**Background**

A maker of servo drives wants a 750 W AC servo motor to sell with its 200 V drive. Machine builders will use it on robot and machine axes that start, stop and reverse often. The axes need no holding brake. Volume is 60,000 a year.

**Goals**

- Give 2.4 Nm continuously at 3000 rpm and 7.1 Nm at peak, with a top speed of 4500 rpm. The drive supplies three phases at 200 V, 4 A continuously and 12 A for 3 s.
- Keep rotor inertia under 1.1 × 10⁻⁴ kg m² and cogging under 0.1 Nm peak to peak.
- Report position in 20 bits a turn over a serial pair, from a 5 V supply.
- Carry 392 N radially at the middle of the shaft end and 147 N axially either way, with a bearing life of 20,000 h at 3000 rpm.

**Constraints**

- Mounting face: 80 mm square, pilot 70 h7 × 3 mm, four 6 mm holes on a 90 mm circle.
- Shaft end: 19 h6, its tip 35 mm from the mounting face, for a 6 × 6 mm key, with an M5 thread in its end.
- Length behind the mounting face at most 125 mm. Lead outlets may rise to 60 mm from the shaft axis on one side, leads not counted; the other sides stay within 45 mm.
- Mass at most 2.6 kg.
- Sealed to IP65 except at the shaft passage and plugs. The driven machine may put oil against the shaft passage.
- Continuous duty in air at 40 °C, bolted to an aluminium plate of about 300 × 300 × 12 mm, with the winding inside insulation class B (130 °C).
- Two short leads end in latching plugs of 4.2 mm pitch that fit the machine's harness: four ways for power, six for position.

**Design reasoning**

**Torque inside an 80 mm square**

The drive gives 4 A and the axis wants 2.4 Nm, so I need at least 0.6 Nm per ampere. Output is 2.4 × 314 = 754 W. The flange fixes the outside at 80 mm, and the inertia limit fixes the rotor.

I choose a rotor 40 mm across and a stack 38 mm long. Rated torque then asks 2.4 / (2π × 0.020² × 0.038) = 25 kPa of shear in the air gap, and peak torque 74 kPa. For the same torque a 50 mm rotor could be shorter, but total inertia would rise to about 1.3 × 10⁻⁴ kg m², over the limit. A 35 mm rotor would need a stack 12 mm longer and would use up nearly the whole length allowance. At 40 mm the core with the shaft inside it gives about 37 kg mm², the magnets 0.083 × 18.1² = 27, and the rest of the shaft, the rings and the bearings about 25: roughly 0.9 × 10⁻⁴ kg m².

For low cogging I take twelve slots and ten poles. Twelve slots and eight poles cog 24 times a turn; twelve and ten cog 60 times, and much more weakly. Each tooth carries its own coil, which keeps the end turns short.

A one-piece stator would have to be wound through slot openings of 2 mm, with free room left between coils for the needle. I split it into twelve T-shaped segments instead. Each spins on a winding spindle and takes 48 turns of 0.71 mm copper in five layers. At this volume that is 720,000 segments a year, so a progressive die stamps 0.5 mm electrical steel and delivers interlocked packs. The closed ring is laser welded down its seams. A ring-shaped board on the rear insulators joins four coils in series per phase, in star.

A mean turn is about 112 mm, so a phase has 0.0172 × 4 × 48 × 0.112 / 0.396 = 0.93 ohm cold. At 4 A the three phases lose 45 W cold and about 60 W hot. Moulded end insulators, PET slot sheets and varnish insulate the coils. A filled silicone pad under each end turn carries heat into the core.

I estimate 2.5 Nm at 4 A and 7.1 Nm at 12 A with warm magnets, and 186 V generated cold at 4500 rpm. That is close under 200 V, so peak torque will fall off toward top speed. Fewer turns would hold it longer but need more than 4 A, so the buyer must say up to what speed the peak is needed.

**Holding the magnets**

Ten N48SH magnets are bonded on flats of a laminated core, between small nibs. Bond alone is a poor guard at speed, so a stainless sleeve 0.2 mm thick surrounds them. At 4500 rpm it carries 0.083 × 0.0181 × 471² / 2π = 53 N of hoop force on 7.6 mm², or 7 MPa. Running clearance to the stator is 0.4 mm. An aluminium ring at each end stops the magnets, centres the sleeve and gives metal to drill for balance.

**A frame that grips and cools**

A single die-cast housing would save a joint, but its bore would need draft and its walls could hold pores just where the stator stretches them. I use a 72 mm length of extruded 6063-T6, bored to 76 mm, with about 2 mm left at the flats. A380 castings close its ends; their pockets, ribs and bosses suit casting at 60,000 a year. Each is held by four M4 screws. The front screw heads lie 1.5 mm below the mounting face.

The stator is 76.1 mm across and the frame is shrunk on at 200 °C. The stretch averages 0.1 / 76 × 69,000, about 90 MPa at this excess, which is the least; a larger ring stretches the frame more. The thin flats take more than this, and the edge of the pin's hole about three times as much, past the 170 MPa where 6063-T6 may yield. The ring's upper limit and the hole's place must be worked out from that before release. At 110 °C, expansion takes 0.078 mm and the bore tolerance up to 0.004 mm, which leaves 0.018 mm. That still gives about 0.85 MPa of pressure and, at a friction of 0.1, nearly 30 Nm of grip against 7.1 Nm. A spring pin in a groove of the stator's back sets its angle.

**Shaft, bearings and oil**

The radial load acts 29 mm ahead of the front bearing's middle, and the bearings are 75.5 mm apart. The front one takes 392 × 104.5 / 75.5 = 543 N, the rear one 151 N. A 6204 rated at 12.7 kN lasts about 71,000 h at 3000 rpm. The rear 6202, rated at 7.65 kN, also takes 147 N of thrust and 70 N of preload; its equivalent load is about 455 N and its life about 26,000 h.

I fix the rear bearing and let the front one float on a wave washer. Fixed at the front, the shaft and housing would grow apart by nearly 0.1 mm at the encoder, out of a 0.4 mm optical gap. A screwed steel plate clamps the rear outer ring, which stands 0.25 mm proud of its seat, and a circlip holds the inner ring.

The shaft is C45, turned and ground. Bending at the front bearing is 11.4 Nm on a 20 mm section, or 15 MPa. Peak torque gives under 10 MPa even on the 15.5 mm circle left by the keyway. A nitrile lip seal faces the driven machine's oil and runs on a ground track.

**Twenty bits behind a hot motor**

A magnet and chip on the shaft end would be smaller, but the motor's own field disturbs them and 20 useful bits are doubtful. I use a glass disc with 512 lines, an infrared emitter below and a receiver above. The processor divides each line by 2048 to reach 2²⁰ steps.

Accuracy is coarser than resolution: a disc 0.003 mm off centre at a track radius of 15 mm errs by 0.7 arcmin, some 33 steps. The disc is therefore pushed true on the running shaft before its glue is set. Two dowels in the bracket locate the board. I estimate about 88 °C there, so the chips must be of the 125 °C grade; only the receiver is in the model yet.

**Getting the leads out dry**

The power lead enters a moulded PBT cap on the frame. Its phases end in a plug that passes a slot in the wall to the connection board. Earth goes to a lug on the frame, with slack so that it comes taut last. The cap's screws stand 26.4 mm apart because the wall there is 4.4 mm thick, against 2 mm in the middle. A rigid pocket holds a ferrule on the jacket against pull, push and twist. The encoder lead leaves through a sloping face on the rear cover; its ferrule takes pull only, which is the weaker anchorage. The hole in the cover still needs flats and a step against twist and push.

O-rings at both frame joints are squeezed 22%, and the flat gaskets go from 1 to 0.8 mm between hard stops. Rubber seals grip both jackets.

**Order of assembly**

The stator is wound, welded, soldered and varnished, then the frame is shrunk on. The rotor is bonded and balanced. The rear bearing and encoder hub are pressed on while the shaft tip stands on an anvil, before the front flange is fitted; otherwise the press force would pass through the balls. Front flange, oil seal and key follow, then the power connections, and the encoder last, in a clean room. Cap, cover and leads come off with screws from outside. New bearings or a new encoder disc are factory work, because the disc must be centred and turned to the magnets again.

**Check against the brief**

- Power and torque: 2.5 Nm and 7.1 Nm estimated; to be tested, as is how far up the speed range the peak holds. The power contacts are rated 9 A, so 12 A for 3 s must be agreed with their maker and tested too. The peak has no margin: if it or the winding's temperature fails, the stack must grow by a few millimetres, with fewer turns of thicker wire.
- Top speed of 4500 rpm: 186 V estimated against 200 V; to be tested.
- Inertia: met, about 0.9 × 10⁻⁴ kg m² of 1.1. Cogging: about 0.05 Nm estimated, to be tested.
- Position: 2²⁰ steps by interpolation over the serial pair, from 5 V; signal noise to be tested.
- Shaft loads: met; a notch factor of 3 at the undercut makes 45 MPa of the 15, against about 200 for C45 in reversed bending. Bearing life: met for fatigue, 26,000 h at the weaker bearing against 20,000; the life of the grease in a hot motor is to be worked out with its maker and tested.
- Mounting face: met, 80 mm square, pilot 69.98 × 3 mm, four 6 mm holes on 90 mm. Plugs: right in pitch and ways; the buyer must name the harness's make. Shaft end: met; it is 19 h6 over the outer 29.5 mm, and behind that it thickens to the seal track.
- Length: met, 112 of 125 mm. Outlets: met, 53 of 60 mm from the axis. Other sides: met, 40 of 45 mm.
- Mass: met, about 2.3 of 2.6 kg.
- IP65, and the lip seal against the machine's oil: to be tested.
- Winding temperature: about 122 °C estimated on the stated plate, to be tested. The margin is thin. On a plate of 250 × 250 × 6 mm I expect 10 to 15 K more, which is over class B, and no sensor in the winding would warn of it. The manual must therefore allow only 3.5 A continuously on that plate, or about 2.2 Nm, and have the drive's overload protection set to it. Copper loss then falls to (3.5 / 4)² = 0.77 of its value. Even if a third of the heat were iron loss, the winding's rise would drop from 97 to 82 K, which is about 122 °C again. Before release a test must confirm this current and find the one for still smaller plates.
- Volume: die casting, extrusion, moulding and stamping all suit 60,000 a year.

design.py (build123d, millimetres) builds the pieces and their assembly, and ends with product, the parts list, where each made piece names the folder of its shop programs. Its other words: bodies: what moves as one, the first standing still; joins: how the copies of a body hold; joints: a tree, each at 0 in the pose drawn; cables: drawn only; order: each copy with the way it comes from, and how far; show: about six seconds of the product at work; stands: false if it is held, hung or bolted down; mounted: what a wall, door or bench holds; part_of: the larger machine; carries: the load of its use; yearly: how many are made in a year; spec: the ratings, loads, sizes and flows of such a product; drives: what moves each axis; tools: tool points with their payload. Part 1 of 2:

FILE: design.py
"""AC servo motor, 750 W, 80 mm flange: 12 slots, 10 poles, optical encoder, no brake.

The motor's pieces are drawn with z along the shaft, from the flange's face to the rear, and y toward the outlets.
"""
import math

from build123d import *


# ---- Stations along the shaft, from the flange's face
EAR_T = 8
FRAME_Z = 9.5
BRACKET_Z = 81.5
BRACKET_T = 4.5
SCREW_BAY_R, SCREW_BAY_DEPTH = 4, 1.5  # the bracket's screws are let into its lobes
COVER_GAP = 0.8  # the cover's gasket as squeezed
COVER_Z = BRACKET_Z + BRACKET_T + COVER_GAP
LAND_Z = 108.5  # the cover screws bear here
BODY_L = 112

# ---- Section of the body: a square with recessed corners and two screw lobes at each
SIDE = 80
HALF = SIDE / 2
RECESS = 26
RECESS_R = 9
LOBE_R = 3
LOBE_ALONG, LOBE_OUT = 22, 36
QUARTERS = (0, 90, 180, 270)
DRAFT = 1.5
CORE_DRAFT = 1
LEAD, EDGE = 0.5, 0.3  # lead-in chamfer, and broken edge
MOULDED_PLAY = 0.2
BLEND = 0.5  # inside corners of castings and mouldings
CLEAR = {2.2: 2.4, 3: 3.4, 4: 4.5}  # clearance holes
TAPPING_PILOT = 1.8

# ---- Mounting face: 80 mm servo flange with pilot 70 h7
EAR_R = 7
BOLT_CIRCLE, BOLT_HOLE = 90, 6
PILOT_D, PILOT_H = 69.98, 3
NOTCH_W, NOTCH_DEPTH = 8.4, 5.5
FACE_RIM, FACE_POCKET_DEPTH, FACE_LAND, BOLT_PAD_R = 2, 4.5, 16, 5
PILOT_RELIEF_R, PILOT_RELIEF_DEPTH = (19, 32), 1.5

# ---- Bearings and seals, as bore, outside and width
FRONT_BEARING = (20, 47, 14)  # 6204
REAR_BEARING = (15, 35, 11)  # 6202
RING_SPLIT = 0.32  # share of a bearing's section that is drawn as its inner ring
RING_GAP, RACE_R = 0.3, 1.5
OIL_SEAL = (20, 32, 5)
FRONT_BEARING_Z, FRONT_BOSS_END = 4.5, 17.5
WAVE_WASHER = (39, 46, 0.5)
WAVE_GAP, WAVE_PRESS, WAVES = 1.5, 0.15, 3
CIRCLIP_GROOVE_D, CIRCLIP_GROOVE_W, CIRCLIP_T = 14.3, 1.1, 1  # DIN 471, 15 x 1
CORD, GROOVE_W, GROOVE_DEPTH = 1.5, 2, 1.15
FRONT_ORING, REAR_ORING = 72, 73

# ---- Inside of flange, frame and bracket
FRONT_BORE, STATOR_D, STATOR_UNDERCUT = 75, 76, 0.15
SPIGOT_PLAY = 0.03  # both spigots are f6, in bores of H7 and K6
FRONT_SPIGOT_L, FRONT_GROOVE_AT = 6.5, 2.1  # 2.9 of plain register beyond the groove
REAR_SPIGOT_L, REAR_GROOVE_AT, REAR_SPIGOT_R = 5.5, 1.7, 35  # 2.5 of plain register beyond the groove
SEAL_SHOULDER_D = 29.6
POCKET_Z, POCKET_R = 1, (28, 33)
RIBS, RIB_T, RIB_TOP = 8, 2.5, 12
PORT_D, PORT_THREAD, PORT_RELIEF = 3.3, 10, 4.5
PLUG_WAY, PLUG_WAY_R = (15, 4), 1.5  # through the frame's wall and the rear spigot's tip, for the phase plug
KEY_PIN, KEY_PIN_Z, KEY_PIN_IN = (2, 4), 61, 1  # spring pin ISO 8752: it stands in a groove of the stator
EARTH_X, EARTH_Z = -11.5, 74
REAR_BOSS_R, REAR_WALL_T, REAR_WALL_HOLE = 21.5, 2, 26
RELIEF_R, RELIEF_DEPTH = (29.5, 34.5), 1.2
LIP_R, LIP_H = (32, 34), 1.5
RETAINER_T, RETAINER_D, RETAINER_HOLE, RETAINER_R, RETAINER_EAR_R = 3, 41, 28, 25, 4.3
RING_PROUD = 0.25  # the retainer clamps even the narrowest rear bearing (ISO 492: 0.12 under)
ENCODER_PILOT_D, POST_R, POST_D = 41, 26.5, 6.5
POST_THREAD, POST_DRILLED = 6, 8
DOWEL, DOWEL_R, DOWEL_TURN, DOWEL_IN, DOWEL_DRILLED = (3, 20), 24.5, 30, 7, 8  # ISO 2338 m6
ENCODER_Z = BRACKET_Z + REAR_BEARING[2]

# ---- Shaft: end 19 h6 with a keyway for DIN 6885 6 x 6
SHAFT_OUT, SHAFT_D = 35, 18.99
KEY_W, KEY_L, KEYWAY_L, KEYWAY_FLOOR = 6, 22, 25, 15.5 - 19 / 2
KEYWAY_W = 5.965  # 6 P9, near its lower limit: it grips every h9 key
END_THREAD, END_THREAD_L, END_DRILLED = 5, 10, 14
SEAL_TRACK_D, SEAL_TRACK_Z = 19.95, -4
BEARING_PRESS, CORE_PRESS = 0.01, 0.04
COLLAR_D, CORE_SEAT_D, NECK_D = 26, 24, 20
UNDERCUT_W, UNDERCUT_DEPTH = 1.5, 0.25
STUB_D, STUB_Z, STUB_L, STUB_THREAD_L, STUB_DRILLED = 8, 95.2, 4.5, 8, 10.5

# ---- Stator
SLOTS, STACK_Z, STACK_L, LAMINATION_T = 12, 27, 38, 0.5
LAMINATIONS = round(STACK_L / LAMINATION_T)
SLOT_ANGLE = 360 / SLOTS
WEDGE = math.tan(math.radians(SLOT_ANGLE / 2))
SHRINK_FIT = 0.1  # the welded ring's least excess; a frame at 110 C takes 0.078 of it, and its K6 bore 0.004 at most
STATOR_BORE, TOOTH_W, SHOE_W, SHOE_TIP_Y, SHOE_Y, YOKE_Y = 40.8, 6.6, 8.6, 20.7, 21.4, 33.3
JOINT_R, JOINT_RIB, JOINT_PLAY = 36, 0.8, 0.05
BACK_GROOVE = (2.1, 1.15)
INTERLOCK_D, INTERLOCK_H = 1.2, 0.25  # half-sheared pegs, by which the die stacks the sheets into packs
STATOR_INTERLOCKS = ((0, 24), (0, 32))  # on the tooth's middle line, where no flux passes between them
PEG_Y, PEG_D, PEG_L = 35.2, 1.5, 2
FILM_T, FILM_PROUD, FILM_PLAY, FILM_LAP = 0.2, 2.3, 0.02, 0.2  # 2.5 of creepage from wire to core
BED_R, WINDOW_W, WINDOW_L, PAD_T = 0.8, 4, 8, 3.5
BED_H = FILM_PROUD + BED_R
INNER_WALL, OUTER_WALL = (10.4, 0.9, 5.5), (15.6, 1.2, 7)  # wide, thick, high
WALL_GAP, INSULATOR_R = 4, 36.8
WIRE_D, WIRE_PITCH, WIRE_PLAY, WIRE_BEND, LEAD_BEND = 0.8, 0.82, 0.02, 1.2, 1  # 0.71 copper, grade 2: 0.789 at most over its enamel
LAYER_STEP, CROSSING_STEP, WIRE_EASE = 0.72, 0.92, 0.1
FIRST_CORNER = 0.35  # share of a turn's advance that falls in its first front corner
LAYERS = ((0, 14), (11.5, 12), (2, 10), (8.5, 9), (2, 4))  # first place from the yoke, and passes: 48 turns
TERMINAL, TERMINAL_Y, HOOK_TAIL = (1, 8), 34.6, 0.5
TERMINAL_POST, TERMINAL_SEAT = (3.5, 2.5, 5.2), 4  # wide, thick, high
BOARD_PEG, BOARD_PEG_X, PILLAR_W = (1.6, 2.4), -3.1, 2.3  # it enters the board before the pins do
PCB_T = 1.6
LINK_BOARD_R, LINK_BOARD_Z = (21.5, 36.8), STACK_Z + STACK_L + OUTER_WALL[2]
TERMINAL_HOLE = 1.3
PHASE_SOCKET, PHASE_SOCKET_Y = (15.4, 8.5, 4.8), 28.6  # three ways, side entry, facing the frame's wall
PHASE_PLUG, PHASE_PLUG_IN = (13, 15, 2.8), 6

# ---- Rotor
POLES, CORE_FLAT, NIB_R = 10, 16.5, 18
ROTOR_INTERLOCK_R = 14.4
MAGNET_W, MAGNET_CROWN_R, MAGNET_PLAY, MAGNET_EDGE = 10, 15, 0.1, 0.3
SLEEVE_D, SLEEVE_T, SLEEVE_BOND, BOND = 40, 0.2, 0.08, 0.03
BALANCE_T, BALANCE_SPIGOT = 4, 1.5

# ---- Encoder, from the face that its base stands on
BASE_WALL, BASE_H, BASE_EAR_T, BASE_FLOOR, BASE_HOLE = 2, 9.5, 3, (2.2, 4), 20
BOARD_POST_R, BOARD_POST_D, BOARD_PILOT_L = 24, 5, 8.5
TRACK_R, EMITTER_D, EMITTER_H, APERTURE_D = 15, 4, 2.6, 3
EMITTER_BOSS, EMITTER_BOSS_TOP, WIRE_WAY = 7, 6, (2.2, 1)
RECEIVER_W, RECEIVER_T, MASK_W, MASK_T = 4, 0.9, 3.6, 0.3
HUB_D, HUB_FLANGE_L, HUB_L, HUB_BORE_L = 18, 4.2, 6.1, 4.8
DISC_D, DISC_BORE, DISC_T, DISC_SHIFT = 36, 12, 1, 0.1  # the disc can be pushed so far on its hub, to make its track run true
ENCODER_BOARD_D, ENCODER_BOARD_HOLE, DOWEL_PLAY = 55, 8, 0.05
SOCKET_PITCH, SOCKET_Y, EMITTER_SOCKET_R = 1.25, 21, 22.5  # JST GH, side entry: five ways for the lead, two for the emitter
SOCKET, SOCKET_PLUG = (3.25, 4.1, 4.25), (1.25, 5.7, 2.6)  # wider than their ways by, deep, high

# ---- Encoder cover and outlet
WALL = 2
COVER_L, COVER_LAND = BODY_L - COVER_Z, LAND_Z - COVER_Z
CROWN_R = (25, 35)
COVER_EDGE_R = 1
COVER_NOTCH_R, COVER_NOTCH_SHIFT, COVER_NOTCH_L = 4.4, 1.6, 5.1
COVER_BOSS_R, STOP_PAD_R = 4.5, 2.5
COVER_GASKET_T, GASKET_HEAD_R = 1, 4
HUMP_W, HUMP_RIDGE, HUMP_SLOPE = 23, 16.2, 30
HUMP_FACE = HUMP_RIDGE / math.cos(math.radians(HUMP_SLOPE))
HUMP_FLOOR, HUMP_HOLE, HUMP_RIB, HUMP_RIB_GAP = 1, (9, 13), (2.6, 6), 11  # the board's plug passes the hole
OUTLET_AT, OUTLET_SCREWS, OUTLET_PILOT_L = 10, 16, 9.5
OUTLET_T, OUTLET_LEAN, OUTLET_EDGE_R = 2.6, 8, 0.6
OUTLET_COLLAR_D = 4  # stops the seal's squeeze
SEAL_T, SEAL_GAP, SEAL_CONE, SEAL_CONE_H, SQUEEZE = 1.35, 1, (9.6, 8.2), 1.6, 0.15

# ---- Power cap, from the line of its screws
CAP_Z, CAP_FRONT, CAP_REAR, CAP_TOP_REAR = 65, -12, 19, 11.5
CAP_W, CAP_TOP_W, CAP_H, CAP_SHOULDER, CAP_SEAT = 36, 29, 12.2, 5.7, 5.4
CAP_SCREWS, CAP_NOTCH_W, CAP_EDGE_R = 26.4, 6.6, 0.8
CAP_GASKET_T, CAP_GAP, GASKET_WEB = 1, 0.8, 3.1
BUSH_W, BUSH_RIM, BUSH_OUT, BUSH_IN, BUSH_AXIS = 9.4, 1.2, 1, 2.5, 4.7
CAP_RIB_AT, CAP_RIB_T = 14.5, 1.6  # presses the gasket on the frame, ahead of the bracket's seam
CAP_FOOT, CAP_FOOT_AT = (2, 3), 6.5  # stops the gasket's squeeze
ANCHOR_WALL, ANCHOR_PLAY = 1.4, 0.1  # the pocket that holds the ferrule
LUG_T, LUG_D, LUG_L, LUG_BARREL, LUG_TURN = 0.8, 5.5, 8, (3, 3.5), 25

# ---- Leads and plugs (Mini-Universal MATE-N-LOK)
LEAD_D, LEAD_GRIP, SHRINK_SLEEVE_D, LEAD_NECK_D = 6.5, 0.5, 7.6, 4.6
FERRULE, FERRULE_CORNERS = (6.1, 8, 4), 8.8  # bore, flats, length; crimped to a hexagon on each jacket behind its seal
CORE_D, SIGNAL_D, EMITTER_WIRE_D = 1.8, 0.9, 0.5
PLUG_PITCH, PLUG_RIM, PLUG_BODY_L, PLUG_NOSE_L, PLUG_NOSE_W, PLUG_CELL = 4.2, 0.7, 12, 11.7, 3.7, 2.8
CONTACT_AT, CONTACT_BARREL_L, CONTACT_PIN_D, CONTACT_L = 3, 9, 1.5, 18

# ---- Labels, left blank: length and height
LABEL_T = 0.1
BODY_LABEL, BODY_LABEL_AT = (32, 13), (42.5, -2)
COVER_LABEL = (19.5, 30)
REAR_LABEL, REAR_LABEL_Y = (37, 12), -4.5

# ---- Screw heads: diameter, height, and socket or cross
CAP_HEADS = {3: (5.5, 3, 2.5), 4: (7, 4, 3)}  # ISO 4762
PAN_HEADS = {2.2: (4.2, 1.8, 2), 3: (5.6, 2.4, 3)}  # ISO 7049 and 7045
SEAL_WASHERS = {2.2: (2.2, 4.5, 0.5), 3: (3, 6, 0.5)}  # under the heads of screws whose holes lead inside
COVER_WASHER = (3.2, 6, 0.5)  # ISO 7092, captive on its screw
LOCK_WASHER, LOCK_TEETH = (3.2, 6, 0.4), 9  # DIN 6798 A; it bites through the paint under the earth lug

LOW = (Align.CENTER, Align.CENTER, Align.MIN)


def tan(degrees):
    return math.tan(math.radians(degrees))


def polar(radius, degrees):
    return radius * math.cos(math.radians(degrees)), radius * math.sin(math.radians(degrees))


HOUSING_SCREWS = [Rot(0, 0, turn) * Pos(-LOBE_ALONG, LOBE_OUT) for turn in QUARTERS]
COVER_SCREWS = [Rot(0, 0, turn) * Pos(LOBE_ALONG, LOBE_OUT) for turn in QUARTERS]
COVER_NOTCHES = [screw * Pos(COVER_NOTCH_SHIFT, 0) for screw in HOUSING_SCREWS]
BOLT_HOLES = [Pos(*polar(BOLT_CIRCLE / 2, turn + 45)) for turn in QUARTERS]
RETAINER_SCREWS = [Pos(*polar(RETAINER_R, turn)) for turn in (0, 120, 240)]
BASE_SCREWS = [Pos(*polar(POST_R, turn)) for turn in (90, 270)]
BOARD_SCREWS = [Pos(*polar(BOARD_POST_R, turn)) for turn in (60, 180, 300)]
TEETH = [Rot(0, 0, k * SLOT_ANGLE) for k in range(SLOTS)]
DOWELS = [Pos(*polar(DOWEL_R, DOWEL_TURN + turn)) for turn in (0, 180)]
EMITTER_SOCKET = Rot(0, 0, -90) * Pos(0, EMITTER_SOCKET_R)
PHASE_PLUG_Z = LINK_BOARD_Z + PCB_T + PHASE_SOCKET[2] / 2
# The hump's front slope, at the lead: y runs up the slope, z points out of it.
OUTLET_FACE = Plane(origin=(0, HALF, 0), x_dir=(-1, 0, 0), z_dir=(0, *polar(1, -HUMP_SLOPE))).location * Pos(0, OUTLET_AT)


# ---------------------------------------------------------------- Sketches


def outline(points, plane=Plane.XY):
    with BuildSketch(plane) as sketch:
        with BuildLine():
            Polyline(*points, close=True)
        make_face()
    return sketch.sketch


def half_section(points):
    """Radii and heights, to be revolved about z."""
    return outline(points, Plane.XZ)


def lobed(inset=0.0, z=0.0):
    """The body's section, or a line that runs inside it."""
    side, recess = HALF - inset, RECESS - inset
    with BuildSketch(Plane.XY.offset(z)) as sketch:
        Rectangle(2 * side, 2 * recess)
        Rectangle(2 * recess, 2 * side)
        fillet([v for v in sketch.vertices() if max(abs(v.X), abs(v.Y)) > side - LEAD], max(LOBE_R - inset, LEAD))
        fillet([v for v in sketch.vertices() if max(abs(v.X), abs(v.Y)) < recess + LEAD], RECESS_R + inset)
    return sketch.sketch


def corner_bay(screw, radius, z=0.0):
    """Room round a lobe's screw, open to the flat and to the recess beside it."""
    way = math.copysign(1, (Rot(0, 0, -screw.orientation.Z) * screw).position.X)
    reach = HALF - RECESS
    with BuildSketch(Plane(screw).offset(z)) as sketch:
        with Locations((way * (reach - radius) / 2, (reach - radius) / 2)):
            RectangleRounded(reach + radius, reach + radius, radius)
    return sketch.sketch


def groove(radius, middle):
    """The four corners of an O-ring's groove, toward +z."""
    z0, z1, root = middle - GROOVE_W / 2, middle + GROOVE_W / 2, radius - GROOVE_DEPTH
    return [(radius, z0), (root, z0), (root, z1), (radius, z1)]


def blind_hole(d, deep, drill_d, drilled):
    """A tapped hole and its drill's point, from z = 0 toward +z."""
    return half_section([(0, 0), (d / 2, 0), (d / 2, deep), (drill_d / 2, deep), (drill_d / 2, drilled), (0, drilled + drill_d / 2 / tan(70))])


# ---------------------------------------------------------------- Housing

FRONT_SPIGOT_END = FRAME_Z + FRONT_SPIGOT_L


def face_pockets():
    """What is cored out of the mounting face, between rim, pilot, bolt pads and screw notches"""
    with BuildPart() as pockets:
        with BuildSketch(Plane.XY.offset(-LEAD)) as plan:
            Rectangle(SIDE - 2 * FACE_RIM, SIDE - 2 * FACE_RIM)
            Circle(PILOT_D / 2 + FACE_RIM - LEAD, mode=Mode.SUBTRACT)
            with PolarLocations(0, 2, angular_range=180):
                Rectangle(SIDE, FACE_LAND, mode=Mode.SUBTRACT)
            with PolarLocations(BOLT_CIRCLE / 2 + BOLT_PAD_R * math.sqrt(2), 4, 45):
                RectangleRounded(4 * BOLT_PAD_R, 4 * BOLT_PAD_R, BOLT_PAD_R, rotation=45, mode=Mode.SUBTRACT)
            with Locations(*HOUSING_SCREWS), Locations((0, NOTCH_W / 2)):
                SlotCenterToCenter(NOTCH_W, NOTCH_W + 2 * FACE_RIM, rotation=90, mode=Mode.SUBTRACT)
            fillet([v for v in plan.vertices() if max(abs(v.X), abs(v.Y)) > HALF - FACE_RIM - BOND or math.hypot(v.X, v.Y) < PILOT_D / 2 + FACE_RIM], 0.8)
        extrude(amount=FACE_POCKET_DEPTH + LEAD, taper=DRAFT)
        fillet(pockets.edges().group_by(Axis.Z)[-1], BLEND)
    return pockets.part


def rib_pockets():
    """What is cored out between the bearing boss, its ribs and the spigot"""
    lean = (FRONT_BOSS_END - POCKET_Z) * tan(3 * DRAFT)
    with BuildPart() as pockets:
        with BuildSketch(Plane.XZ) as section:
            Polygon((POCKET_R[0], POCKET_Z), (POCKET_R[1], POCKET_Z), (POCKET_R[1] + lean, FRONT_BOSS_END), (POCKET_R[0] - lean, FRONT_BOSS_END), align=None)
            fillet(section.vertices().group_by(Axis.Y)[0], 1.5)
        revolve(axis=Axis.Z)
        with BuildSketch():
            with PolarLocations(sum(POCKET_R) / 2, RIBS):
                Rectangle(2 * (POCKET_R[1] - POCKET_R[0]), RIB_T + 2 * RIB_TOP * tan(2 * DRAFT))
        extrude(amount=RIB_TOP, taper=2 * DRAFT, mode=Mode.SUBTRACT)
        flanks = pockets.faces().filter_by(GeomType.PLANE).filter_by(lambda face: abs(face.normal_at().Z) < 0.5)
        fillet([edge for edge in flanks.edges() if edge.center().Z < RIB_TOP - LEAD], BLEND)
    return pockets.part


def collar(high):
    """The body's section behind the ears, blended into them."""
    with BuildPart() as blended:
        with BuildSketch(Plane.XY.offset(EAR_T)):
            Rectangle(2 * SIDE, 2 * SIDE)
        extrude(amount=-LEAD)
        extrude(lobed(z=EAR_T), amount=high, dir=(0, 0, 1))
        fillet([edge for edge in blended.edges().filter_by_position(Axis.Z, EAR_T, EAR_T) if edge.length < SIDE], BLEND)
        with BuildSketch(Plane.XY.offset(EAR_T)):
            RectangleRounded(SIDE, SIDE, EAR_R)
        extrude(amount=high, mode=Mode.INTERSECT)
    return blended.part


def flange_blank(stock=0.0):
    """Ears, collar, pilot, spigot and ribbed bearing boss, with stock on the faces that are turned."""
    spigot = (FRONT_BORE - SPIGOT_PLAY) / 2
    with BuildPart() as flange:
        with BuildSketch(Plane.XY.offset(EAR_T)):
            RectangleRounded(SIDE, SIDE, EAR_R)
        extrude(amount=EAR_T + stock, dir=(0, 0, -1), taper=DRAFT)
        add(collar(FRAME_Z - EAR_T + stock))
        revolve(half_section([(0, -PILOT_H), (PILOT_D / 2 + stock, -PILOT_H), (PILOT_D / 2 + 1.5 * stock, 0), (0, 0)]), Axis.Z)
        revolve(half_section([(0, FRAME_Z), (spigot + 1.5 * stock, FRAME_Z), (spigot + stock, FRONT_SPIGOT_END), (0, FRONT_SPIGOT_END)]), Axis.Z)
        Cylinder(POCKET_R[0], FRONT_BOSS_END, align=LOW)
        add(rib_pockets(), mode=Mode.SUBTRACT)
        add(face_pockets(), mode=Mode.SUBTRACT)
        for screw in HOUSING_SCREWS:
            with BuildSketch(Plane(screw).offset(-LEAD)):
                with Locations((0, NOTCH_W / 2)):
                    SlotCenterToCenter(NOTCH_W, NOTCH_W + 2 * NOTCH_DEPTH * tan(DRAFT), rotation=90)
            extrude(amount=NOTCH_DEPTH + LEAD, taper=DRAFT, mode=Mode.SUBTRACT)
        with BuildSketch(Plane.XZ) as relief:
            with Locations((sum(PILOT_RELIEF_R) / 2, -PILOT_H)):
                Trapezoid(PILOT_RELIEF_R[1] - PILOT_RELIEF_R[0], PILOT_RELIEF_DEPTH, 70, align=(Align.CENTER, Align.MIN))
            fillet(relief.vertices().group_by(Axis.Y)[-1], 2 * BLEND)
        revolve(axis=Axis.Z, mode=Mode.SUBTRACT)
    return flange.part


def flange_bore():
    """Seal seat, shoulder and bearing seat, from the front."""
    seal, seat, wall = OIL_SEAL[1] / 2, FRONT_BEARING[1] / 2, SEAL_SHOULDER_D / 2
    seal_end, floor = OIL_SEAL[2] - PILOT_H, FRONT_BEARING_Z - WAVE_GAP
    return [(seal + LEAD, -PILOT_H), (seal, LEAD - PILOT_H), (seal, seal_end), (wall, seal_end), (wall, floor),
            (seat, floor), (seat, FRONT_BOSS_END - LEAD), (seat + LEAD, FRONT_BOSS_END)]


def make_front_flange():
    spigot = (FRONT_BORE - SPIGOT_PLAY) / 2
    with BuildPart() as flange:
        add(flange_blank())
        revolve(half_section([(0, -PILOT_H), *flange_bore(), (0, FRONT_BOSS_END)]), Axis.Z, mode=Mode.SUBTRACT)
        revolve(half_section(groove(spigot, FRAME_Z + FRONT_GROOVE_AT)), Axis.Z, mode=Mode.SUBTRACT)
        rounds = flange.edges().filter_by(GeomType.CIRCLE)
        chamfer(rounds.filter_by_position(Axis.Z, -PILOT_H, -PILOT_H).sort_by(SortBy.RADIUS)[-1], LEAD)
        rounds = flange.edges().filter_by(GeomType.CIRCLE)
        chamfer(rounds.filter_by_position(Axis.Z, FRONT_SPIGOT_END, FRONT_SPIGOT_END).sort_by(SortBy.RADIUS)[-1], LEAD)
        with Locations(*BOLT_HOLES):
            Hole(BOLT_HOLE / 2)
        with Locations(*HOUSING_SCREWS):
            Hole(CLEAR[4] / 2)
    return flange.part


FRAME_L = BRACKET_Z - FRAME_Z
BORE_LEAD = (0.5, 0.9)  # wide and long; its mouth is larger than the O-ring
FRAME_TOP_HOLES = [(-CAP_SCREWS / 2, CAP_Z - FRAME_Z), (CAP_SCREWS / 2, CAP_Z - FRAME_Z), (EARTH_X, EARTH_Z - FRAME_Z)]


def frame_bore():
    front, rear, step = FRONT_BORE / 2, STATOR_D / 2, STACK_Z - FRAME_Z
    wide, long = BORE_LEAD
    return [(front + wide, 0), (front, long), (front, step), (rear, step), (rear, FRAME_L - long), (rear + wide, FRAME_L)]


def make_frame():
    with BuildPart() as frame:
        extrude(lobed(), amount=FRAME_L)
        revolve(half_section([(0, 0), *frame_bore(), (0, FRAME_L)]), Axis.Z, mode=Mode.SUBTRACT)
        # An undercut lets the stator down on its shoulder
        with Locations((0, 0, STACK_Z - FRAME_Z)):
            Cylinder(STATOR_D / 2 + STATOR_UNDERCUT, UNDERCUT_W, align=LOW, mode=Mode.SUBTRACT)
        with Locations(*HOUSING_SCREWS, *COVER_SCREWS):
            Hole(PORT_D / 2)
        with Locations(Pos(), Pos(0, 0, FRAME_L - PORT_THREAD)), Locations(*HOUSING_SCREWS):
            Cylinder(4 / 2, PORT_THREAD, align=LOW, mode=Mode.SUBTRACT)
        # Room for the tips of the cover screws
        with Locations(Pos(0, 0, FRAME_L - PORT_RELIEF)), Locations(*COVER_SCREWS):
            Cylinder(CLEAR[4] / 2, PORT_RELIEF, align=LOW, mode=Mode.SUBTRACT)
        # The phase plug's way, the key pin's hole and M3 threads under the power cap
        with BuildSketch(Plane.XZ.offset(-HALF)):
            with Locations((0, PHASE_PLUG_Z - FRAME_Z)):
                RectangleRounded(*PLUG_WAY, PLUG_WAY_R)
            with Locations((0, KEY_PIN_Z - FRAME_Z)):
                Circle(KEY_PIN[0] / 2)
            with Locations(*FRAME_TOP_HOLES):
                Circle(3 / 2)
        extrude(amount=HALF - RECESS, mode=Mode.SUBTRACT)
        chamfer(max(frame.faces().sort_by(Axis.Y)[-1].inner_wires(), key=lambda wire: wire.length).edges(), EDGE)
    return frame.part


def make_key_pin():
    """As closed by its hole, and a little larger than it."""
    d, long = KEY_PIN
    with BuildPart() as pin:
        add(make_ring(0.6 * d, d + 2 * BEARING_PRESS, long))
        chamfer(pin.edges().filter_by(GeomType.CIRCLE).group_by(SortBy.RADIUS)[-1], EDGE, EDGE / 2)
    return pin.part


REAR_BOSS_END = REAR_BEARING[2] + REAR_WALL_T


def bracket_blank(stock=0.0):
    """Plate, spigot, cover lip, bearing boss and encoder posts, with stock on the faces that are turned."""
    spigot, seat = (STATOR_D - SPIGOT_PLAY) / 2, REAR_BEARING[2] + stock
    pilot = ENCODER_PILOT_D / 2 + stock
    with BuildPart() as bracket:
        loft([lobed(), lobed(BRACKET_T * tan(DRAFT), BRACKET_T)], ruled=True)
        if stock:
            extrude(lobed(), amount=-stock)
        revolve(half_section([(RELIEF_R[1], 0), (REAR_SPIGOT_R, -REAR_SPIGOT_L), (spigot + stock, -REAR_SPIGOT_L), (spigot + 1.5 * stock, 0)]), Axis.Z)
        revolve(half_section([(RELIEF_R[0] - 1, -1), (RELIEF_R[1], -1), (RELIEF_R[1], 0), (RELIEF_R[1] - 1, RELIEF_DEPTH), (RELIEF_R[0] + RELIEF_DEPTH, RELIEF_DEPTH)]), Axis.Z, mode=Mode.SUBTRACT)
        # A notch in the spigot's tip lets the phase plug pass
        with BuildSketch(Plane.XY.offset(PHASE_PLUG_Z + PLUG_WAY[1] / 2 - EDGE - BRACKET_Z)):
            with Locations((0, REAR_SPIGOT_R)):
                Rectangle(PLUG_WAY[0], PLUG_WAY[0])
        extrude(amount=REAR_SPIGOT_L, dir=(0, 0, -1), taper=-3 * DRAFT, mode=Mode.SUBTRACT)
        for screw in HOUSING_SCREWS:
            extrude(corner_bay(screw, SCREW_BAY_R, BRACKET_T), amount=SCREW_BAY_DEPTH, dir=(0, 0, -1), taper=3 * DRAFT, mode=Mode.SUBTRACT)
        revolve(half_section([(LIP_R[0] - LEAD, BRACKET_T), (LIP_R[1], BRACKET_T), (LIP_R[1] - LEAD / 2, BRACKET_T + LIP_H), (LIP_R[0], BRACKET_T + LIP_H)]), Axis.Z)
        with BuildSketch(Plane.XY.offset(BRACKET_T)) as boss:
            Circle(REAR_BOSS_R)
            SlotCenterToCenter(2 * POST_R, POST_D, rotation=90)
            SlotCenterToCenter(2 * DOWEL_R, POST_D + LEAD, rotation=DOWEL_TURN)
            fillet([v for v in boss.vertices() if abs(math.hypot(v.X, v.Y) - REAR_BOSS_R) < BOND and abs(v.Y) > BOND], 1.5)
        extrude(amount=seat - BRACKET_T, taper=2 * DRAFT)
        foot = bracket.edges().filter_by_position(Axis.Z, BRACKET_T, BRACKET_T)
        fillet([edge for edge in foot if math.hypot((edge @ 0).X, (edge @ 0).Y) < LIP_R[0] - 1], BLEND)
        revolve(half_section([(0, seat), (pilot + stock / 4, seat), (pilot, REAR_BOSS_END), (0, REAR_BOSS_END)]), Axis.Z)
    return bracket.part


def bracket_bore():
    seat, wall, deep = REAR_BEARING[1] / 2, REAR_WALL_HOLE / 2, REAR_BEARING[2]
    return [(RELIEF_R[0] + 1, RING_PROUD), (seat + LEAD, RING_PROUD), (seat, RING_PROUD + LEAD), (seat, deep), (wall, deep), (wall, REAR_BOSS_END)]


def make_rear_bracket():
    spigot = (STATOR_D - SPIGOT_PLAY) / 2
    with BuildPart() as bracket:
        add(bracket_blank())
        revolve(half_section([(0, -LEAD), (RELIEF_R[0] + 1, -LEAD), *bracket_bore(), (0, REAR_BOSS_END)]), Axis.Z, mode=Mode.SUBTRACT)
        revolve(half_section(groove(spigot, -REAR_GROOVE_AT)), Axis.Z, mode=Mode.SUBTRACT)
        for end in (0, -1):
            chamfer(bracket.edges().filter_by(GeomType.CIRCLE).group_by(Axis.Z)[end].sort_by(SortBy.RADIUS)[-1], EDGE)
        for places, d in ((HOUSING_SCREWS, CLEAR[4]), (COVER_SCREWS, 3), (RETAINER_SCREWS, CLEAR[3])):
            with Locations(*places):
                Hole(d / 2)
        for screw in BASE_SCREWS:
            place = screw * Pos(0, 0, REAR_BEARING[2]) * Rot(180, 0, 0)
            revolve(place * blind_hole(3, POST_THREAD, 2.5, POST_DRILLED), Axis(screw.position, (0, 0, 1)), mode=Mode.SUBTRACT)
        for dowel in DOWELS:
            place = dowel * Pos(0, 0, REAR_BEARING[2]) * Rot(180, 0, 0)
            revolve(place * blind_hole(DOWEL[0], DOWEL_IN, DOWEL[0] - 0.2, DOWEL_DRILLED), Axis(dowel.position, (0, 0, 1)), mode=Mode.SUBTRACT)
            with Locations(place):
                Cone(DOWEL[0] / 2 + EDGE, DOWEL[0] / 2, EDGE, align=LOW, mode=Mode.SUBTRACT)
    return bracket.part


def make_bearing_retainer():
    with BuildPart() as retainer:
        with BuildSketch() as plate:
            Circle(RETAINER_D / 2)
            with PolarLocations(RETAINER_R / 2, len(RETAINER_SCREWS)):
                SlotCenterToCenter(RETAINER_R, 2 * RETAINER_EAR_R)
            fillet([v for v in plate.vertices() if abs(math.hypot(v.X, v.Y) - RETAINER_D / 2) < BOND], RETAINER_T)
            Circle(RETAINER_HOLE / 2, mode=Mode.SUBTRACT)
            with Locations(*RETAINER_SCREWS):
                Circle(3 / 2, mode=Mode.SUBTRACT)
        extrude(amount=RETAINER_T)
    return retainer.part


# ---------------------------------------------------------------- Rotor

SHAFT_END = STUB_Z + STUB_L
COLLAR_Z, COLLAR_END = FRONT_BEARING_Z + FRONT_BEARING[2], STACK_Z - BALANCE_T
CORE_END = STACK_Z + STACK_L + BALANCE_T + LEAD
# Each step of the shaft: diameter, from, to. All but collar and neck are ground.
SHAFT_STEPS = {
    "end": (SHAFT_D, -SHAFT_OUT, SEAL_TRACK_Z - UNDERCUT_W),
    "seal track": (SEAL_TRACK_D, SEAL_TRACK_Z, FRONT_BEARING_Z - LEAD),
    "front journal": (FRONT_BEARING[0] + BEARING_PRESS, FRONT_BEARING_Z - LEAD, COLLAR_Z - UNDERCUT_W),
    "collar": (COLLAR_D, COLLAR_Z, COLLAR_END),
    "core seat": (CORE_SEAT_D + CORE_PRESS, COLLAR_END + UNDERCUT_W, CORE_END),
    "neck": (NECK_D, CORE_END, BRACKET_Z),
    "rear journal": (REAR_BEARING[0] + BEARING_PRESS, BRACKET_Z + UNDERCUT_W, STUB_Z),
    "stub": (STUB_D + BEARING_PRESS, STUB_Z + UNDERCUT_W, SHAFT_END),
}


def shaft_profile(stock=0.0):
    """Radii and stations from tip to stub, without the grooves."""
    r = {name: d / 2 + (0 if name in ("collar", "neck") else stock) for name, (d, _, _) in SHAFT_STEPS.items()}
    end, edge = SHAFT_STEPS["end"][2], EDGE
    return [(r["end"] - LEAD, -SHAFT_OUT), (r["end"], LEAD - SHAFT_OUT), (r["end"], end), (r["seal track"], SEAL_TRACK_Z),
            (r["seal track"], FRONT_BEARING_Z - 2 * LEAD), (r["front journal"], FRONT_BEARING_Z - LEAD), (r["front journal"], COLLAR_Z),
            (r["collar"] - edge, COLLAR_Z), (r["collar"], COLLAR_Z + edge), (r["collar"], COLLAR_END),
            (r["core seat"], COLLAR_END), (r["core seat"], CORE_END - LEAD), (r["core seat"] - LEAD, CORE_END),
            (r["neck"], CORE_END), (r["neck"], BRACKET_Z - edge), (r["neck"] - edge, BRACKET_Z),
            (r["rear journal"], BRACKET_Z), (r["rear journal"], STUB_Z - LEAD), (r["rear journal"] - LEAD, STUB_Z),
            (r["stub"], STUB_Z), (r["stub"], SHAFT_END - edge), (r["stub"] - edge, SHAFT_END)]


# Undercuts at the ground shoulders, and the circlip's groove: root diameter, from, width
SHAFT_GROOVES = [(FRONT_BEARING[0] - 2 * UNDERCUT_DEPTH, COLLAR_Z - UNDERCUT_W, UNDERCUT_W),
                 (CORE_SEAT_D - 2 * UNDERCUT_DEPTH, COLLAR_END, UNDERCUT_W),
                 (REAR_BEARING[0] - 2 * UNDERCUT_DEPTH, BRACKET_Z, UNDERCUT_W),
                 (CIRCLIP_GROOVE_D, ENCODER_Z, CIRCLIP_GROOVE_W),
                 (STUB_D - 2 * UNDERCUT_DEPTH, STUB_Z, UNDERCUT_W)]
END_CENTRE_D, STUB_CENTRE_D = 6.5, 4.2  # mouths of the 60 degree centres


def make_shaft():
    with BuildPart() as shaft:
        revolve(half_section([(0, -SHAFT_OUT), *shaft_profile(), (0, SHAFT_END)]), Axis.Z)
        for d, z, wide in SHAFT_GROOVES:
            revolve(half_section([(d / 2, z), (COLLAR_D, z), (COLLAR_D, z + wide), (d / 2, z + wide)]), Axis.Z, mode=Mode.SUBTRACT)
        for place, hole, mouth in ((Pos(0, 0, -SHAFT_OUT), blind_hole(END_THREAD, END_THREAD_L, 4.2, END_DRILLED), END_CENTRE_D),
                                   (Pos(0, 0, SHAFT_END) * Rot(180, 0, 0), blind_hole(3, STUB_THREAD_L, 2.5, STUB_DRILLED), STUB_CENTRE_D)):
            revolve(place * hole, Axis.Z, mode=Mode.SUBTRACT)
            revolve(place * half_section([(0, 0), (mouth / 2, 0), (0, mouth / 2 / tan(30))]), Axis.Z, mode=Mode.SUBTRACT)
        with BuildSketch(Plane.XZ.offset(-KEYWAY_FLOOR)):
            with Locations((0, -SHAFT_OUT)):
                SlotOverall(2 * KEYWAY_L, KEYWAY_W, rotation=90)
        extrude(amount=-KEY_W, mode=Mode.SUBTRACT)
    return shaft.part


def make_key():
    with BuildPart() as key:
        with BuildSketch():
            SlotOverall(KEY_L, KEY_W)
        extrude(amount=KEY_W)
        chamfer(key.edges().group_by(Axis.Z)[0] + key.edges().group_by(Axis.Z)[-1], EDGE)
    return key.part


def interlocked(sheet, places, last):
    """A lamination whose pegs enter the pits of the next; the last of a pack is pierced there, so that the packs part."""
    with BuildPart() as lamination:
        extrude(sheet, amount=LAMINATION_T)
        with Locations(*places):
            Cylinder(INTERLOCK_D / 2, LAMINATION_T if last else INTERLOCK_H, align=LOW, mode=Mode.SUBTRACT)
            if not last:
                with Locations((0, 0, LAMINATION_T)):
                    Cylinder(INTERLOCK_D / 2 + BEARING_PRESS, INTERLOCK_H, align=LOW)
    return lamination.part


ROTOR_INTERLOCKS = [polar(ROTOR_INTERLOCK_R, k * 720 / POLES) for k in range(POLES // 2)]


def rotor_sheet():
    with BuildSketch() as sheet:
        Circle(NIB_R)
        with PolarLocations(CORE_FLAT, POLES):
            Rectangle(NIB_R, MAGNET_W + MAGNET_PLAY, align=(Align.MIN, Align.CENTER), mode=Mode.SUBTRACT)
        fillet(sheet.vertices(), LAMINATION_T / 2)
        Circle(CORE_SEAT_D / 2, mode=Mode.SUBTRACT)
    return sheet.sketch


def make_rotor_lamination():
    return interlocked(rotor_sheet(), ROTOR_INTERLOCKS, last=False)


def make_rotor_end_lamination():
    return interlocked(rotor_sheet(), ROTOR_INTERLOCKS, last=True)


def make_magnet():
    """Crowned more tightly than the bore, so that the gap opens toward its edges."""
    with BuildPart() as magnet:
        with BuildSketch() as loaf:
            with Locations((SLEEVE_D / 2 - SLEEVE_T - SLEEVE_BOND - MAGNET_CROWN_R, 0)):
                Circle(MAGNET_CROWN_R)
            with Locations((CORE_FLAT, 0)):
                Rectangle(SLEEVE_D, MAGNET_W, align=(Align.MIN, Align.CENTER), mode=Mode.INTERSECT)
            chamfer(loaf.vertices(), MAGNET_EDGE)
        extrude(amount=STACK_L)
    return magnet.part


SLEEVE_L = STACK_L + 2 * BALANCE_SPIGOT


def make_magnet_sleeve():
    with BuildPart() as sleeve:
        with BuildSketch():
            Circle(SLEEVE_D / 2)
            Circle(SLEEVE_D / 2 - SLEEVE_T, mode=Mode.SUBTRACT)
        extrude(amount=SLEEVE_L)
    return sleeve.part


def balance_profile():
    """Outside and bore of a balance ring, both from the face that lies on the core."""
    bore, spigot, rim = CORE_SEAT_D / 2, SLEEVE_D / 2 - SLEEVE_T - BOND, SLEEVE_D / 2
    return ([(spigot - EDGE, 0), (spigot, EDGE), (spigot, BALANCE_SPIGOT), (rim, BALANCE_SPIGOT), (rim, BALANCE_T)],
            [(bore + EDGE, 0), (bore, EDGE), (bore, BALANCE_T - EDGE), (bore + EDGE, BALANCE_T)])


def make_balance_ring():
    """Stops the magnets, and centres and stops the sleeve. The balancing holes in its outer face differ from rotor to rotor, and are left out"""
    outside, bore = balance_profile()
    with BuildPart() as ring:
        revolve(half_section([*outside, *reversed(bore)]), Axis.Z)
    return ring.part


def make_ring(bore, outside, wide):
    with BuildPart() as ring:
        with BuildSketch():
            Circle(outside / 2)
            Circle(bore / 2, mode=Mode.SUBTRACT)
        extrude(amount=wide)
    return ring.part


def make_inner_ring(bore, outside, wide):
    """With a bead for the balls, which runs in the outer ring's race"""
    split = bore + RING_SPLIT * (outside - bore)
    with BuildPart() as ring:
        add(make_ring(bore, split, wide))
        with Locations((0, 0, wide / 2)):
            Torus(split / 2, RACE_R)
    return ring.part


def make_outer_ring(bore, outside, wide):
    split = bore + RING_SPLIT * (outside - bore)
    with BuildPart() as ring:
        add(make_ring(split + 2 * RING_GAP, outside, wide))
        chamfer(ring.edges().filter_by(GeomType.CIRCLE).group_by(SortBy.RADIUS)[-1], EDGE)
        with Locations((0, 0, wide / 2)):
            Torus(split / 2, RACE_R + BOND, mode=Mode.SUBTRACT)
    return ring.part


def make_wave_washer():
    """Drawn a little higher than its gap, so that it presses at both sides."""
    bore, outside, thick = WAVE_WASHER
    swing = (WAVE_GAP + 2 * WAVE_PRESS - thick) / 2
    rims = [Edge.make_spline([Vector(*polar(d / 2, a), swing * (1 + polar(1, WAVES * a)[0])) for a in range(0, 360, 10)], periodic=True) for d in (bore, outside)]
    with BuildPart() as washer:
        add(Solid.extrude(Face.make_surface_from_curves(*rims), (0, 0, thick)))
    return washer.part


def make_circlip():
    with BuildPart() as clip:
        with BuildSketch():
            with Locations((0, -0.5)):
                Circle(CIRCLIP_GROOVE_D / 2 + 1.7)
            with Locations((0, 9)):
                RectangleRounded(8.4, 3.6, 1.5)
                with GridLocations(4.6, 0, 2, 1):
                    Circle(0.85, mode=Mode.SUBTRACT)
                Rectangle(1, 8, mode=Mode.SUBTRACT)
            Circle(CIRCLIP_GROOVE_D / 2, mode=Mode.SUBTRACT)
        extrude(amount=CIRCLIP_T)
    return clip.part


def make_oil_seal():
    """Open toward z = 0, the machine's side, whose oil closes the sealing lip; the dust lip is at its back. Case and lips are drawn into their seats."""
    shaft, case, wide = OIL_SEAL[0] / 2, OIL_SEAL[1] / 2 + 0.1, OIL_SEAL[2]
    with BuildPart() as seal:
        revolve(half_section([(shaft - 0.15, wide), (case - LEAD, wide), (case, wide - LEAD), (case, 0), (case - 1.4, 0), (case - 1.4, wide - 1.4), (shaft + 1.8, wide - 1.4),
                              (shaft + 1.8, LEAD), (shaft + 0.6, LEAD), (shaft - 0.3, 1.5), (shaft + 0.7, wide - 1.4), (shaft - 0.15, wide - 0.4)]), Axis.Z)
    return seal.part


def make_o_ring(bore):
    with BuildPart() as ring:
        Torus((bore + CORD) / 2, CORD / 2)
    return ring.part


# ---------------------------------------------------------------- Stator: y runs out along the tooth


def stator_sheet():
    radius = (STATOR_D + SHRINK_FIT) / 2
    right = [(SHOE_W / 2, STATOR_BORE / 3), (SHOE_W / 2, SHOE_TIP_Y), (TOOTH_W / 2, SHOE_Y), (TOOTH_W / 2, YOKE_Y), (YOKE_Y * WEDGE, YOKE_Y), (HALF * WEDGE, HALF)]
    with BuildSketch() as sheet:
        Circle(radius)
        Circle(STATOR_BORE / 2, mode=Mode.SUBTRACT)
        Polygon(*right, *[(-x, y) for x, y in reversed(right)], align=None, mode=Mode.INTERSECT)
        with Locations(polar(JOINT_R, 90 + SLOT_ANGLE / 2)):
            Circle(JOINT_RIB)
        with Locations(polar(JOINT_R, 90 - SLOT_ANGLE / 2)):
            Circle(JOINT_RIB + JOINT_PLAY, mode=Mode.SUBTRACT)
        with Locations((0, radius)):
            Rectangle(BACK_GROOVE[0], 2 * BACK_GROOVE[1], mode=Mode.SUBTRACT)
        fillet([v for v in sheet.vertices() if abs(math.hypot(v.X, v.Y) - JOINT_R) > JOINT_RIB - JOINT_PLAY], LAMINATION_T / 2)
        with Locations((0, PEG_Y)):
            Circle(PEG_D / 2, mode=Mode.SUBTRACT)
    return sheet.sketch


def make_stator_lamination():
    return interlocked(stator_sheet(), STATOR_INTERLOCKS, last=False)


def make_stator_end_lamination():
    return interlocked(stator_sheet(), STATOR_INTERLOCKS, last=True)


WINDOW_Y = (SHOE_Y + YOKE_Y) / 2
WIRE_CLEAR = WIRE_D / 2 + WIRE_PLAY
HOOK_R = TERMINAL[0] / 2 + WIRE_CLEAR
TERMINAL_X = TOOTH_W / 2 + FILM_T + WIRE_CLEAR + (len(LAYERS) - 1) * LAYER_STEP - HOOK_R
TERMINALS = [Pos(way * TERMINAL_X, TERMINAL_Y, TERMINAL_POST[2] - TERMINAL_SEAT) for way in (1, -1)]  # the coil's start and end


def make_tooth_insulator():
    """Lies on the stack's end: a bed for the coil between an inner and a split outer wall. Both walls overhang the slot sheets' ends and locate them."""
    (inner_w, inner_t, inner_h), (wall_w, wall_t, wall_h), (post_w, post_t, post_h) = INNER_WALL, OUTER_WALL, TERMINAL_POST
    face, lean = YOKE_Y - FILM_T, CORE_DRAFT / 2
    with BuildPart() as insulator:
        with Locations((0, WINDOW_Y)):
            Box(TOOTH_W, YOKE_Y - SHOE_Y + inner_t, BED_H, align=LOW)
        fillet(insulator.edges().filter_by(Axis.Y).group_by(Axis.Z)[-1], BED_R - BOND)
        with BuildSketch():
            Circle(INSULATOR_R)
            with Locations((0, YOKE_Y)):
                Rectangle(wall_w, YOKE_Y, align=(Align.CENTER, Align.MIN), mode=Mode.INTERSECT)
            with Locations((0, SHOE_Y - inner_t / 2)):
                Rectangle(inner_w, inner_t)
        extrude(amount=FILM_PROUD)
        with BuildSketch(Plane.XY.offset(FILM_PROUD)):
            with Locations((0, SHOE_Y + (FILM_T - inner_t) / 2)):
                Rectangle(inner_w, inner_t + FILM_T)
        extrude(amount=inner_h - FILM_PROUD, taper=lean)
        # From the middle gap outward: the wall, or on one side the pillar of the board's peg; then the post of a terminal pin
        for way, thick in ((1, wall_t), (-1, post_t)):
            with BuildSketch(Plane.XY.offset(FILM_PROUD)):
                with Locations((way * (WALL_GAP + PILLAR_W) / 2, face)):
                    Rectangle(PILLAR_W, FILM_T + thick, align=(Align.CENTER, Align.MIN))
            extrude(amount=wall_h - FILM_PROUD, taper=lean)
            with BuildSketch(Plane.XY.offset(FILM_PROUD)):
                with Locations((way * (wall_w - post_w - LEAD) / 2, face)):
                    Rectangle(post_w + LEAD, FILM_T + post_t, align=(Align.CENTER, Align.MIN))
            extrude(amount=post_h - FILM_PROUD, taper=lean)
        with Locations((BOARD_PEG_X, TERMINAL_Y, wall_h)):
            Cylinder(BOARD_PEG[0] / 2, BOARD_PEG[1], align=LOW)
        chamfer(insulator.edges().group_by(Axis.Z)[-1], EDGE)
        with Locations(*TERMINALS):
            Cylinder((TERMINAL[0] - BEARING_PRESS) / 2, TERMINAL_SEAT, align=LOW, mode=Mode.SUBTRACT)
        with Locations((0, WINDOW_Y)):
            Box(WINDOW_W, WINDOW_L, BED_H, align=LOW, mode=Mode.SUBTRACT)
        with Locations((0, PEG_Y, -PEG_L)):
            Cylinder((PEG_D - MOULDED_PLAY / 2) / 2, PEG_L, align=LOW)
        chamfer(insulator.edges().group_by(Axis.Z)[0], EDGE)
    return insulator.part


def make_pin(d, long):
    with BuildPart() as pin:
        Cylinder(d / 2, long, align=LOW)
        chamfer(pin.edges().filter_by(GeomType.CIRCLE), min(d / 4, EDGE))
    return pin.part


def make_heat_pad():
    """Thicker than the insulator's bed: the end turns press it on the core."""
    with BuildPart() as pad:
        with BuildSketch():
            RectangleRounded(WINDOW_W, WINDOW_L, LEAD)
        extrude(amount=PAD_T)
    return pad.part


FILM_L, FILM_W = STACK_L + 2 * FILM_PROUD, YOKE_Y - SHOE_Y

def film_line():
    """The middle of the slot sheet's section, as places along the tooth and heights over its flank."""
    half, slant = (FILM_W - FILM_T) / 2, math.cos(math.radians(SLOT_ANGLE / 2))
    beside_middle = lambda y, gap: (y, (WINDOW_Y + y) * WEDGE - gap / slant - TOOTH_W / 2)
    flap = FILM_PLAY + FILM_T / 2
    return [beside_middle(-half, flap + FILM_T), (-half, FILM_T / 2), (half, FILM_T / 2), beside_middle(half, flap), beside_middle(-half - FILM_T / 2 - FILM_LAP, flap)]


def make_slot_sheet():
    """Wraps one side of a coil: along shoe, tooth and yoke, and back down the middle of the slot, where it parts the phases."""
    with BuildPart() as sheet:
        with BuildSketch(Plane.YZ):
            with BuildLine():
                FilletPolyline(*film_line(), radius=1.5 * FILM_T)
            trace(line_width=FILM_T)
        extrude(amount=FILM_L / 2, both=True)
    return sheet.part


def coil_corners():
    """The wire's way from its hook on one terminal pin to that on the other: each corner's place, its radius, and how far the wire moves along the tooth in it."""
    passes = [(layer, YOKE_Y - FILM_T - WIRE_CLEAR - WIRE_PITCH * (first + (-k if layer % 2 else k))) for layer, (first, count) in enumerate(LAYERS) for k in range(count)]
    side, end, top = TOOTH_W / 2 + FILM_T + WIRE_CLEAR, STACK_L / 2 + BED_H + WIRE_CLEAR, STACK_L / 2 + TERMINAL_POST[2] + WIRE_CLEAR
    outer, inner, beyond, before = TERMINAL_X + HOOK_R, TERMINAL_X - HOOK_R, TERMINAL_Y + HOOK_R, TERMINAL_Y - HOOK_R
    corners = [(Vector(TERMINAL_X - HOOK_TAIL, before, top), 0, 0), (Vector(outer, before, top), HOOK_R, 0), (Vector(outer, beyond, top), HOOK_R, 0),
               *[(Vector(0, y, z), LEAD_BEND, 0) for y, z in ((beyond, top), (beyond, end), (passes[0][1], end))]]
    for (layer, y), (then, y_then) in zip(passes, passes[1:]):
        out, out_then, front = layer * LAYER_STEP, then * LAYER_STEP, -end - then * CROSSING_STEP
        first = (y_then - y) * FIRST_CORNER if then == layer else 0
        corners += [(Vector(side + out, y, end + out), WIRE_BEND + out, 0),
                    (Vector(side + out, y, front), WIRE_BEND + out, first),
                    (Vector(-side - out_then, y + first, front), WIRE_BEND + out_then, y_then - y - first),
                    (Vector(-side - out_then, y_then, end + out_then), WIRE_BEND + out_then, 0)]
    last = corners.pop()[0]
    return corners + [(Vector(-outer, last.Y, top), LEAD_BEND, 0), (Vector(-outer, beyond, top), HOOK_R, 0), (Vector(-inner, beyond, top), HOOK_R, 0),
                      (Vector(-inner, TERMINAL_Y - HOOK_TAIL, top), 0, 0)]


def make_coil():
    corners = coil_corners()
    with BuildPart() as coil:
        with BuildLine() as wire:
            at = corners[0][0]
            for (corner, radius, shift), (beyond, _, _) in zip(corners[1:], corners[2:]):
                turned = corner + Vector(0, shift, 0)
                way_in, way_out = (corner - at).normalized(), (beyond - turned).normalized()
                start, end = corner - way_in * radius, turned + way_out * radius
                if shift:  # the corner lies aslant, with a short bend into it and out of it
                    first, middle, last = start - way_in * WIRE_EASE, (corner + turned) / 2, end + way_out * WIRE_EASE
                    slant_in, slant_out = (middle - first).normalized(), (last - middle).normalized()
                    stops = [first - way_in * WIRE_EASE, first + slant_in * WIRE_EASE, last - slant_out * WIRE_EASE, last + way_out * WIRE_EASE]
                    ways = [way_in, slant_in, slant_out]
                else:
                    stops, ways = [start, end], [way_in]
                if (stops[0] - at).length > WIRE_PLAY:
                    Line(at, stops[0])
                for a, b, heading in zip(stops, stops[1:], ways):
                    TangentArc(a, b, tangent=heading)
                at = stops[-1]
            Line(at, corners[-1][0])
        with BuildSketch(Plane(corners[0][0], z_dir=(1, 0, 0))):
            Circle(WIRE_D / 2)
        sweep(path=wire.wire())
    return coil.part


def make_connection_board():
    with BuildPart() as board:
        with BuildSketch():
            Circle(LINK_BOARD_R[1])
            Circle(LINK_BOARD_R[0], mode=Mode.SUBTRACT)
            with Locations(*TEETH):
                with Locations(*[(pin.position.X, pin.position.Y) for pin in TERMINALS]):
                    Circle(TERMINAL_HOLE / 2, mode=Mode.SUBTRACT)
                with Locations((BOARD_PEG_X, TERMINAL_Y)):
                    Circle((BOARD_PEG[0] + MOULDED_PLAY) / 2, mode=Mode.SUBTRACT)
        extrude(amount=PCB_T)
    return board.part


def phase_plug_outline(play=0.0):
    """The plug's section, keyed by a bevel."""
    wide, _, high = PHASE_PLUG
    with BuildSketch(Plane.XZ) as sketch:
        with Locations((0, PHASE_SOCKET[2] / 2)):
            Rectangle(wide + play, high + play)
        chamfer(sketch.vertices().group_by(Axis.X)[0].sort_by(Axis.Y)[0], 0.8)
    return sketch.sketch


PHASE_PLUG_Y = PHASE_SOCKET[1] / 2 - PHASE_PLUG_IN


def make_phase_socket():
    with BuildPart() as socket:
        Box(*PHASE_SOCKET, align=LOW)
        extrude(Pos(0, PHASE_PLUG_Y) * phase_plug_outline(), amount=PHASE_PLUG_IN, dir=(0, 1, 0), mode=Mode.SUBTRACT)
        chamfer(socket.faces().sort_by(Axis.Y)[-1].inner_wires()[0].edges(), EDGE)
    return socket.part


def make_phase_plug():
    """Long enough to line the frame's wall, so that no core comes near metal."""
    with BuildPart() as plug:
        extrude(phase_plug_outline(2 * BEARING_PRESS), amount=PHASE_PLUG[1], dir=(0, 1, 0))
        with BuildSketch(Plane.XZ.offset(-PHASE_PLUG[1])):
            with Locations((0, PHASE_SOCKET[2] / 2)), GridLocations(PLUG_PITCH, 0, 3, 1):
                Circle(CORE_D / 2 + 0.1)
        extrude(amount=PHASE_PLUG[1] - PHASE_PLUG_IN, mode=Mode.SUBTRACT)
    return plug.part


# ---------------------------------------------------------------- Encoder


def make_encoder_base():
    """A dust ring round the disc, with a floor that carries the emitter. The dowels pass its ears and clock it."""
    bore = (ENCODER_PILOT_D + MOULDED_PLAY) / 2
    under, floor = BASE_FLOOR
    with BuildPart() as base:
        with BuildSketch():
            Circle(bore + BASE_WALL)
            with Locations(*BOARD_SCREWS):
                Circle(BOARD_POST_D / 2)
        extrude(amount=BASE_H, taper=CORE_DRAFT)
        with BuildSketch():
            SlotCenterToCenter(2 * POST_R, POST_D + 1, rotation=90)
            SlotCenterToCenter(2 * DOWEL_R, POST_D, rotation=DOWEL_TURN)
        extrude(amount=BASE_EAR_T, taper=CORE_DRAFT)
        edge, hole = EDGE, BASE_HOLE / 2
        revolve(half_section([(0, 0), (bore + edge, 0), (bore, edge), (bore, under), (hole, under), (hole, floor), (bore - edge, floor), (bore, BASE_H), (0, BASE_H)]), Axis.Z, mode=Mode.SUBTRACT)
        with Locations((TRACK_R, 0, floor)):
            Box(EMITTER_BOSS, EMITTER_BOSS, EMITTER_BOSS_TOP - floor, align=LOW)
        with Locations((TRACK_R, 0)):
            Hole(APERTURE_D / 2)
            Cylinder((EMITTER_D + MOULDED_PLAY) / 2, under + EMITTER_H, align=LOW, mode=Mode.SUBTRACT)
            Box(TRACK_R, WIRE_WAY[0], under + WIRE_WAY[1], align=(Align.MIN, Align.CENTER, Align.MIN), mode=Mode.SUBTRACT)
        with Locations(*BASE_SCREWS):
            Hole(CLEAR[3] / 2)
        with Locations(*DOWELS):
            Hole((DOWEL[0] + 2 * MOULDED_PLAY) / 2)
        with Locations(Pos(0, 0, BASE_H - BOARD_PILOT_L)), Locations(*BOARD_SCREWS):
            Cone(TAPPING_PILOT / 2 - 0.06, TAPPING_PILOT / 2, BOARD_PILOT_L, align=LOW, mode=Mode.SUBTRACT)
    return base.part


def make_encoder_hub():
    edge, bore, pilot, rim = EDGE, STUB_D / 2, DISC_BORE / 2 - DISC_SHIFT, HUB_D / 2
    with BuildPart() as hub:
        revolve(half_section([(bore + edge, 0), (rim - edge, 0), (rim, edge), (rim, HUB_FLANGE_L), (pilot, HUB_FLANGE_L), (pilot, HUB_L - edge), (pilot - edge, HUB_L),
                              (CLEAR[3] / 2, HUB_L), (CLEAR[3] / 2, HUB_BORE_L), (bore, HUB_BORE_L), (bore, edge)]), Axis.Z)
    return hub.part


def make_emitter():
    with BuildPart() as emitter:
        Cylinder(EMITTER_D / 2, EMITTER_H, align=LOW)
        with Locations((0, 0, EMITTER_H)):
            Cone(APERTURE_D / 2 - 0.2, APERTURE_D / 4, LEAD, align=LOW)
    return emitter.part


def make_receiver():
    with BuildPart() as receiver:
        Box(RECEIVER_W, RECEIVER_W, RECEIVER_T, align=LOW)
    return receiver.part


def make_mask():
    with BuildPart() as mask:
        Box(MASK_W, MASK_W, MASK_T, align=LOW)
    return mask.part


def make_encoder_board():
    with BuildPart() as board:
        with BuildSketch():
            Circle(ENCODER_BOARD_D / 2)
            Circle(ENCODER_BOARD_HOLE / 2, mode=Mode.SUBTRACT)
            with Locations(*BOARD_SCREWS):
                Circle(CLEAR[2.2] / 2, mode=Mode.SUBTRACT)
            with Locations(*DOWELS):
                Circle((DOWEL[0] + DOWEL_PLAY) / 2, mode=Mode.SUBTRACT)
        extrude(amount=PCB_T)
    return board.part


def board_plug_outline(ways, play=0.0):
    """The plug's section, with a key at one side."""
    wide, high = ways * SOCKET_PITCH + SOCKET_PLUG[0], SOCKET_PLUG[2]
    with BuildSketch(Plane.XZ) as sketch:
        with Locations((0, SOCKET[2] / 2)):
            Rectangle(wide + play, high + play)
            with Locations((wide / 2, high / 4)):
                Rectangle(1.2 + play, 0.8 + play)
    return sketch.sketch


def make_board_socket(ways):
    with BuildPart() as socket:
        Box(ways * SOCKET_PITCH + SOCKET[0], *SOCKET[1:], align=LOW)
        extrude(Pos(0, 1 - SOCKET[1] / 2) * board_plug_outline(ways), amount=SOCKET[1], dir=(0, 1, 0), mode=Mode.SUBTRACT)
    return socket.part


def make_board_plug(ways):
    with BuildPart() as plug:
        extrude(board_plug_outline(ways, 2 * BEARING_PRESS), amount=SOCKET_PLUG[1], dir=(0, 1, 0))
        with BuildSketch(Plane.XZ.offset(-SOCKET_PLUG[1])):
            with Locations((0, SOCKET[2] / 2)), GridLocations(SOCKET_PITCH, 0, ways, 1):
                Rectangle(SIGNAL_D + 0.05, 1.4)
        extrude(amount=SOCKET_PLUG[1] / 2, mode=Mode.SUBTRACT)
    return plug.part
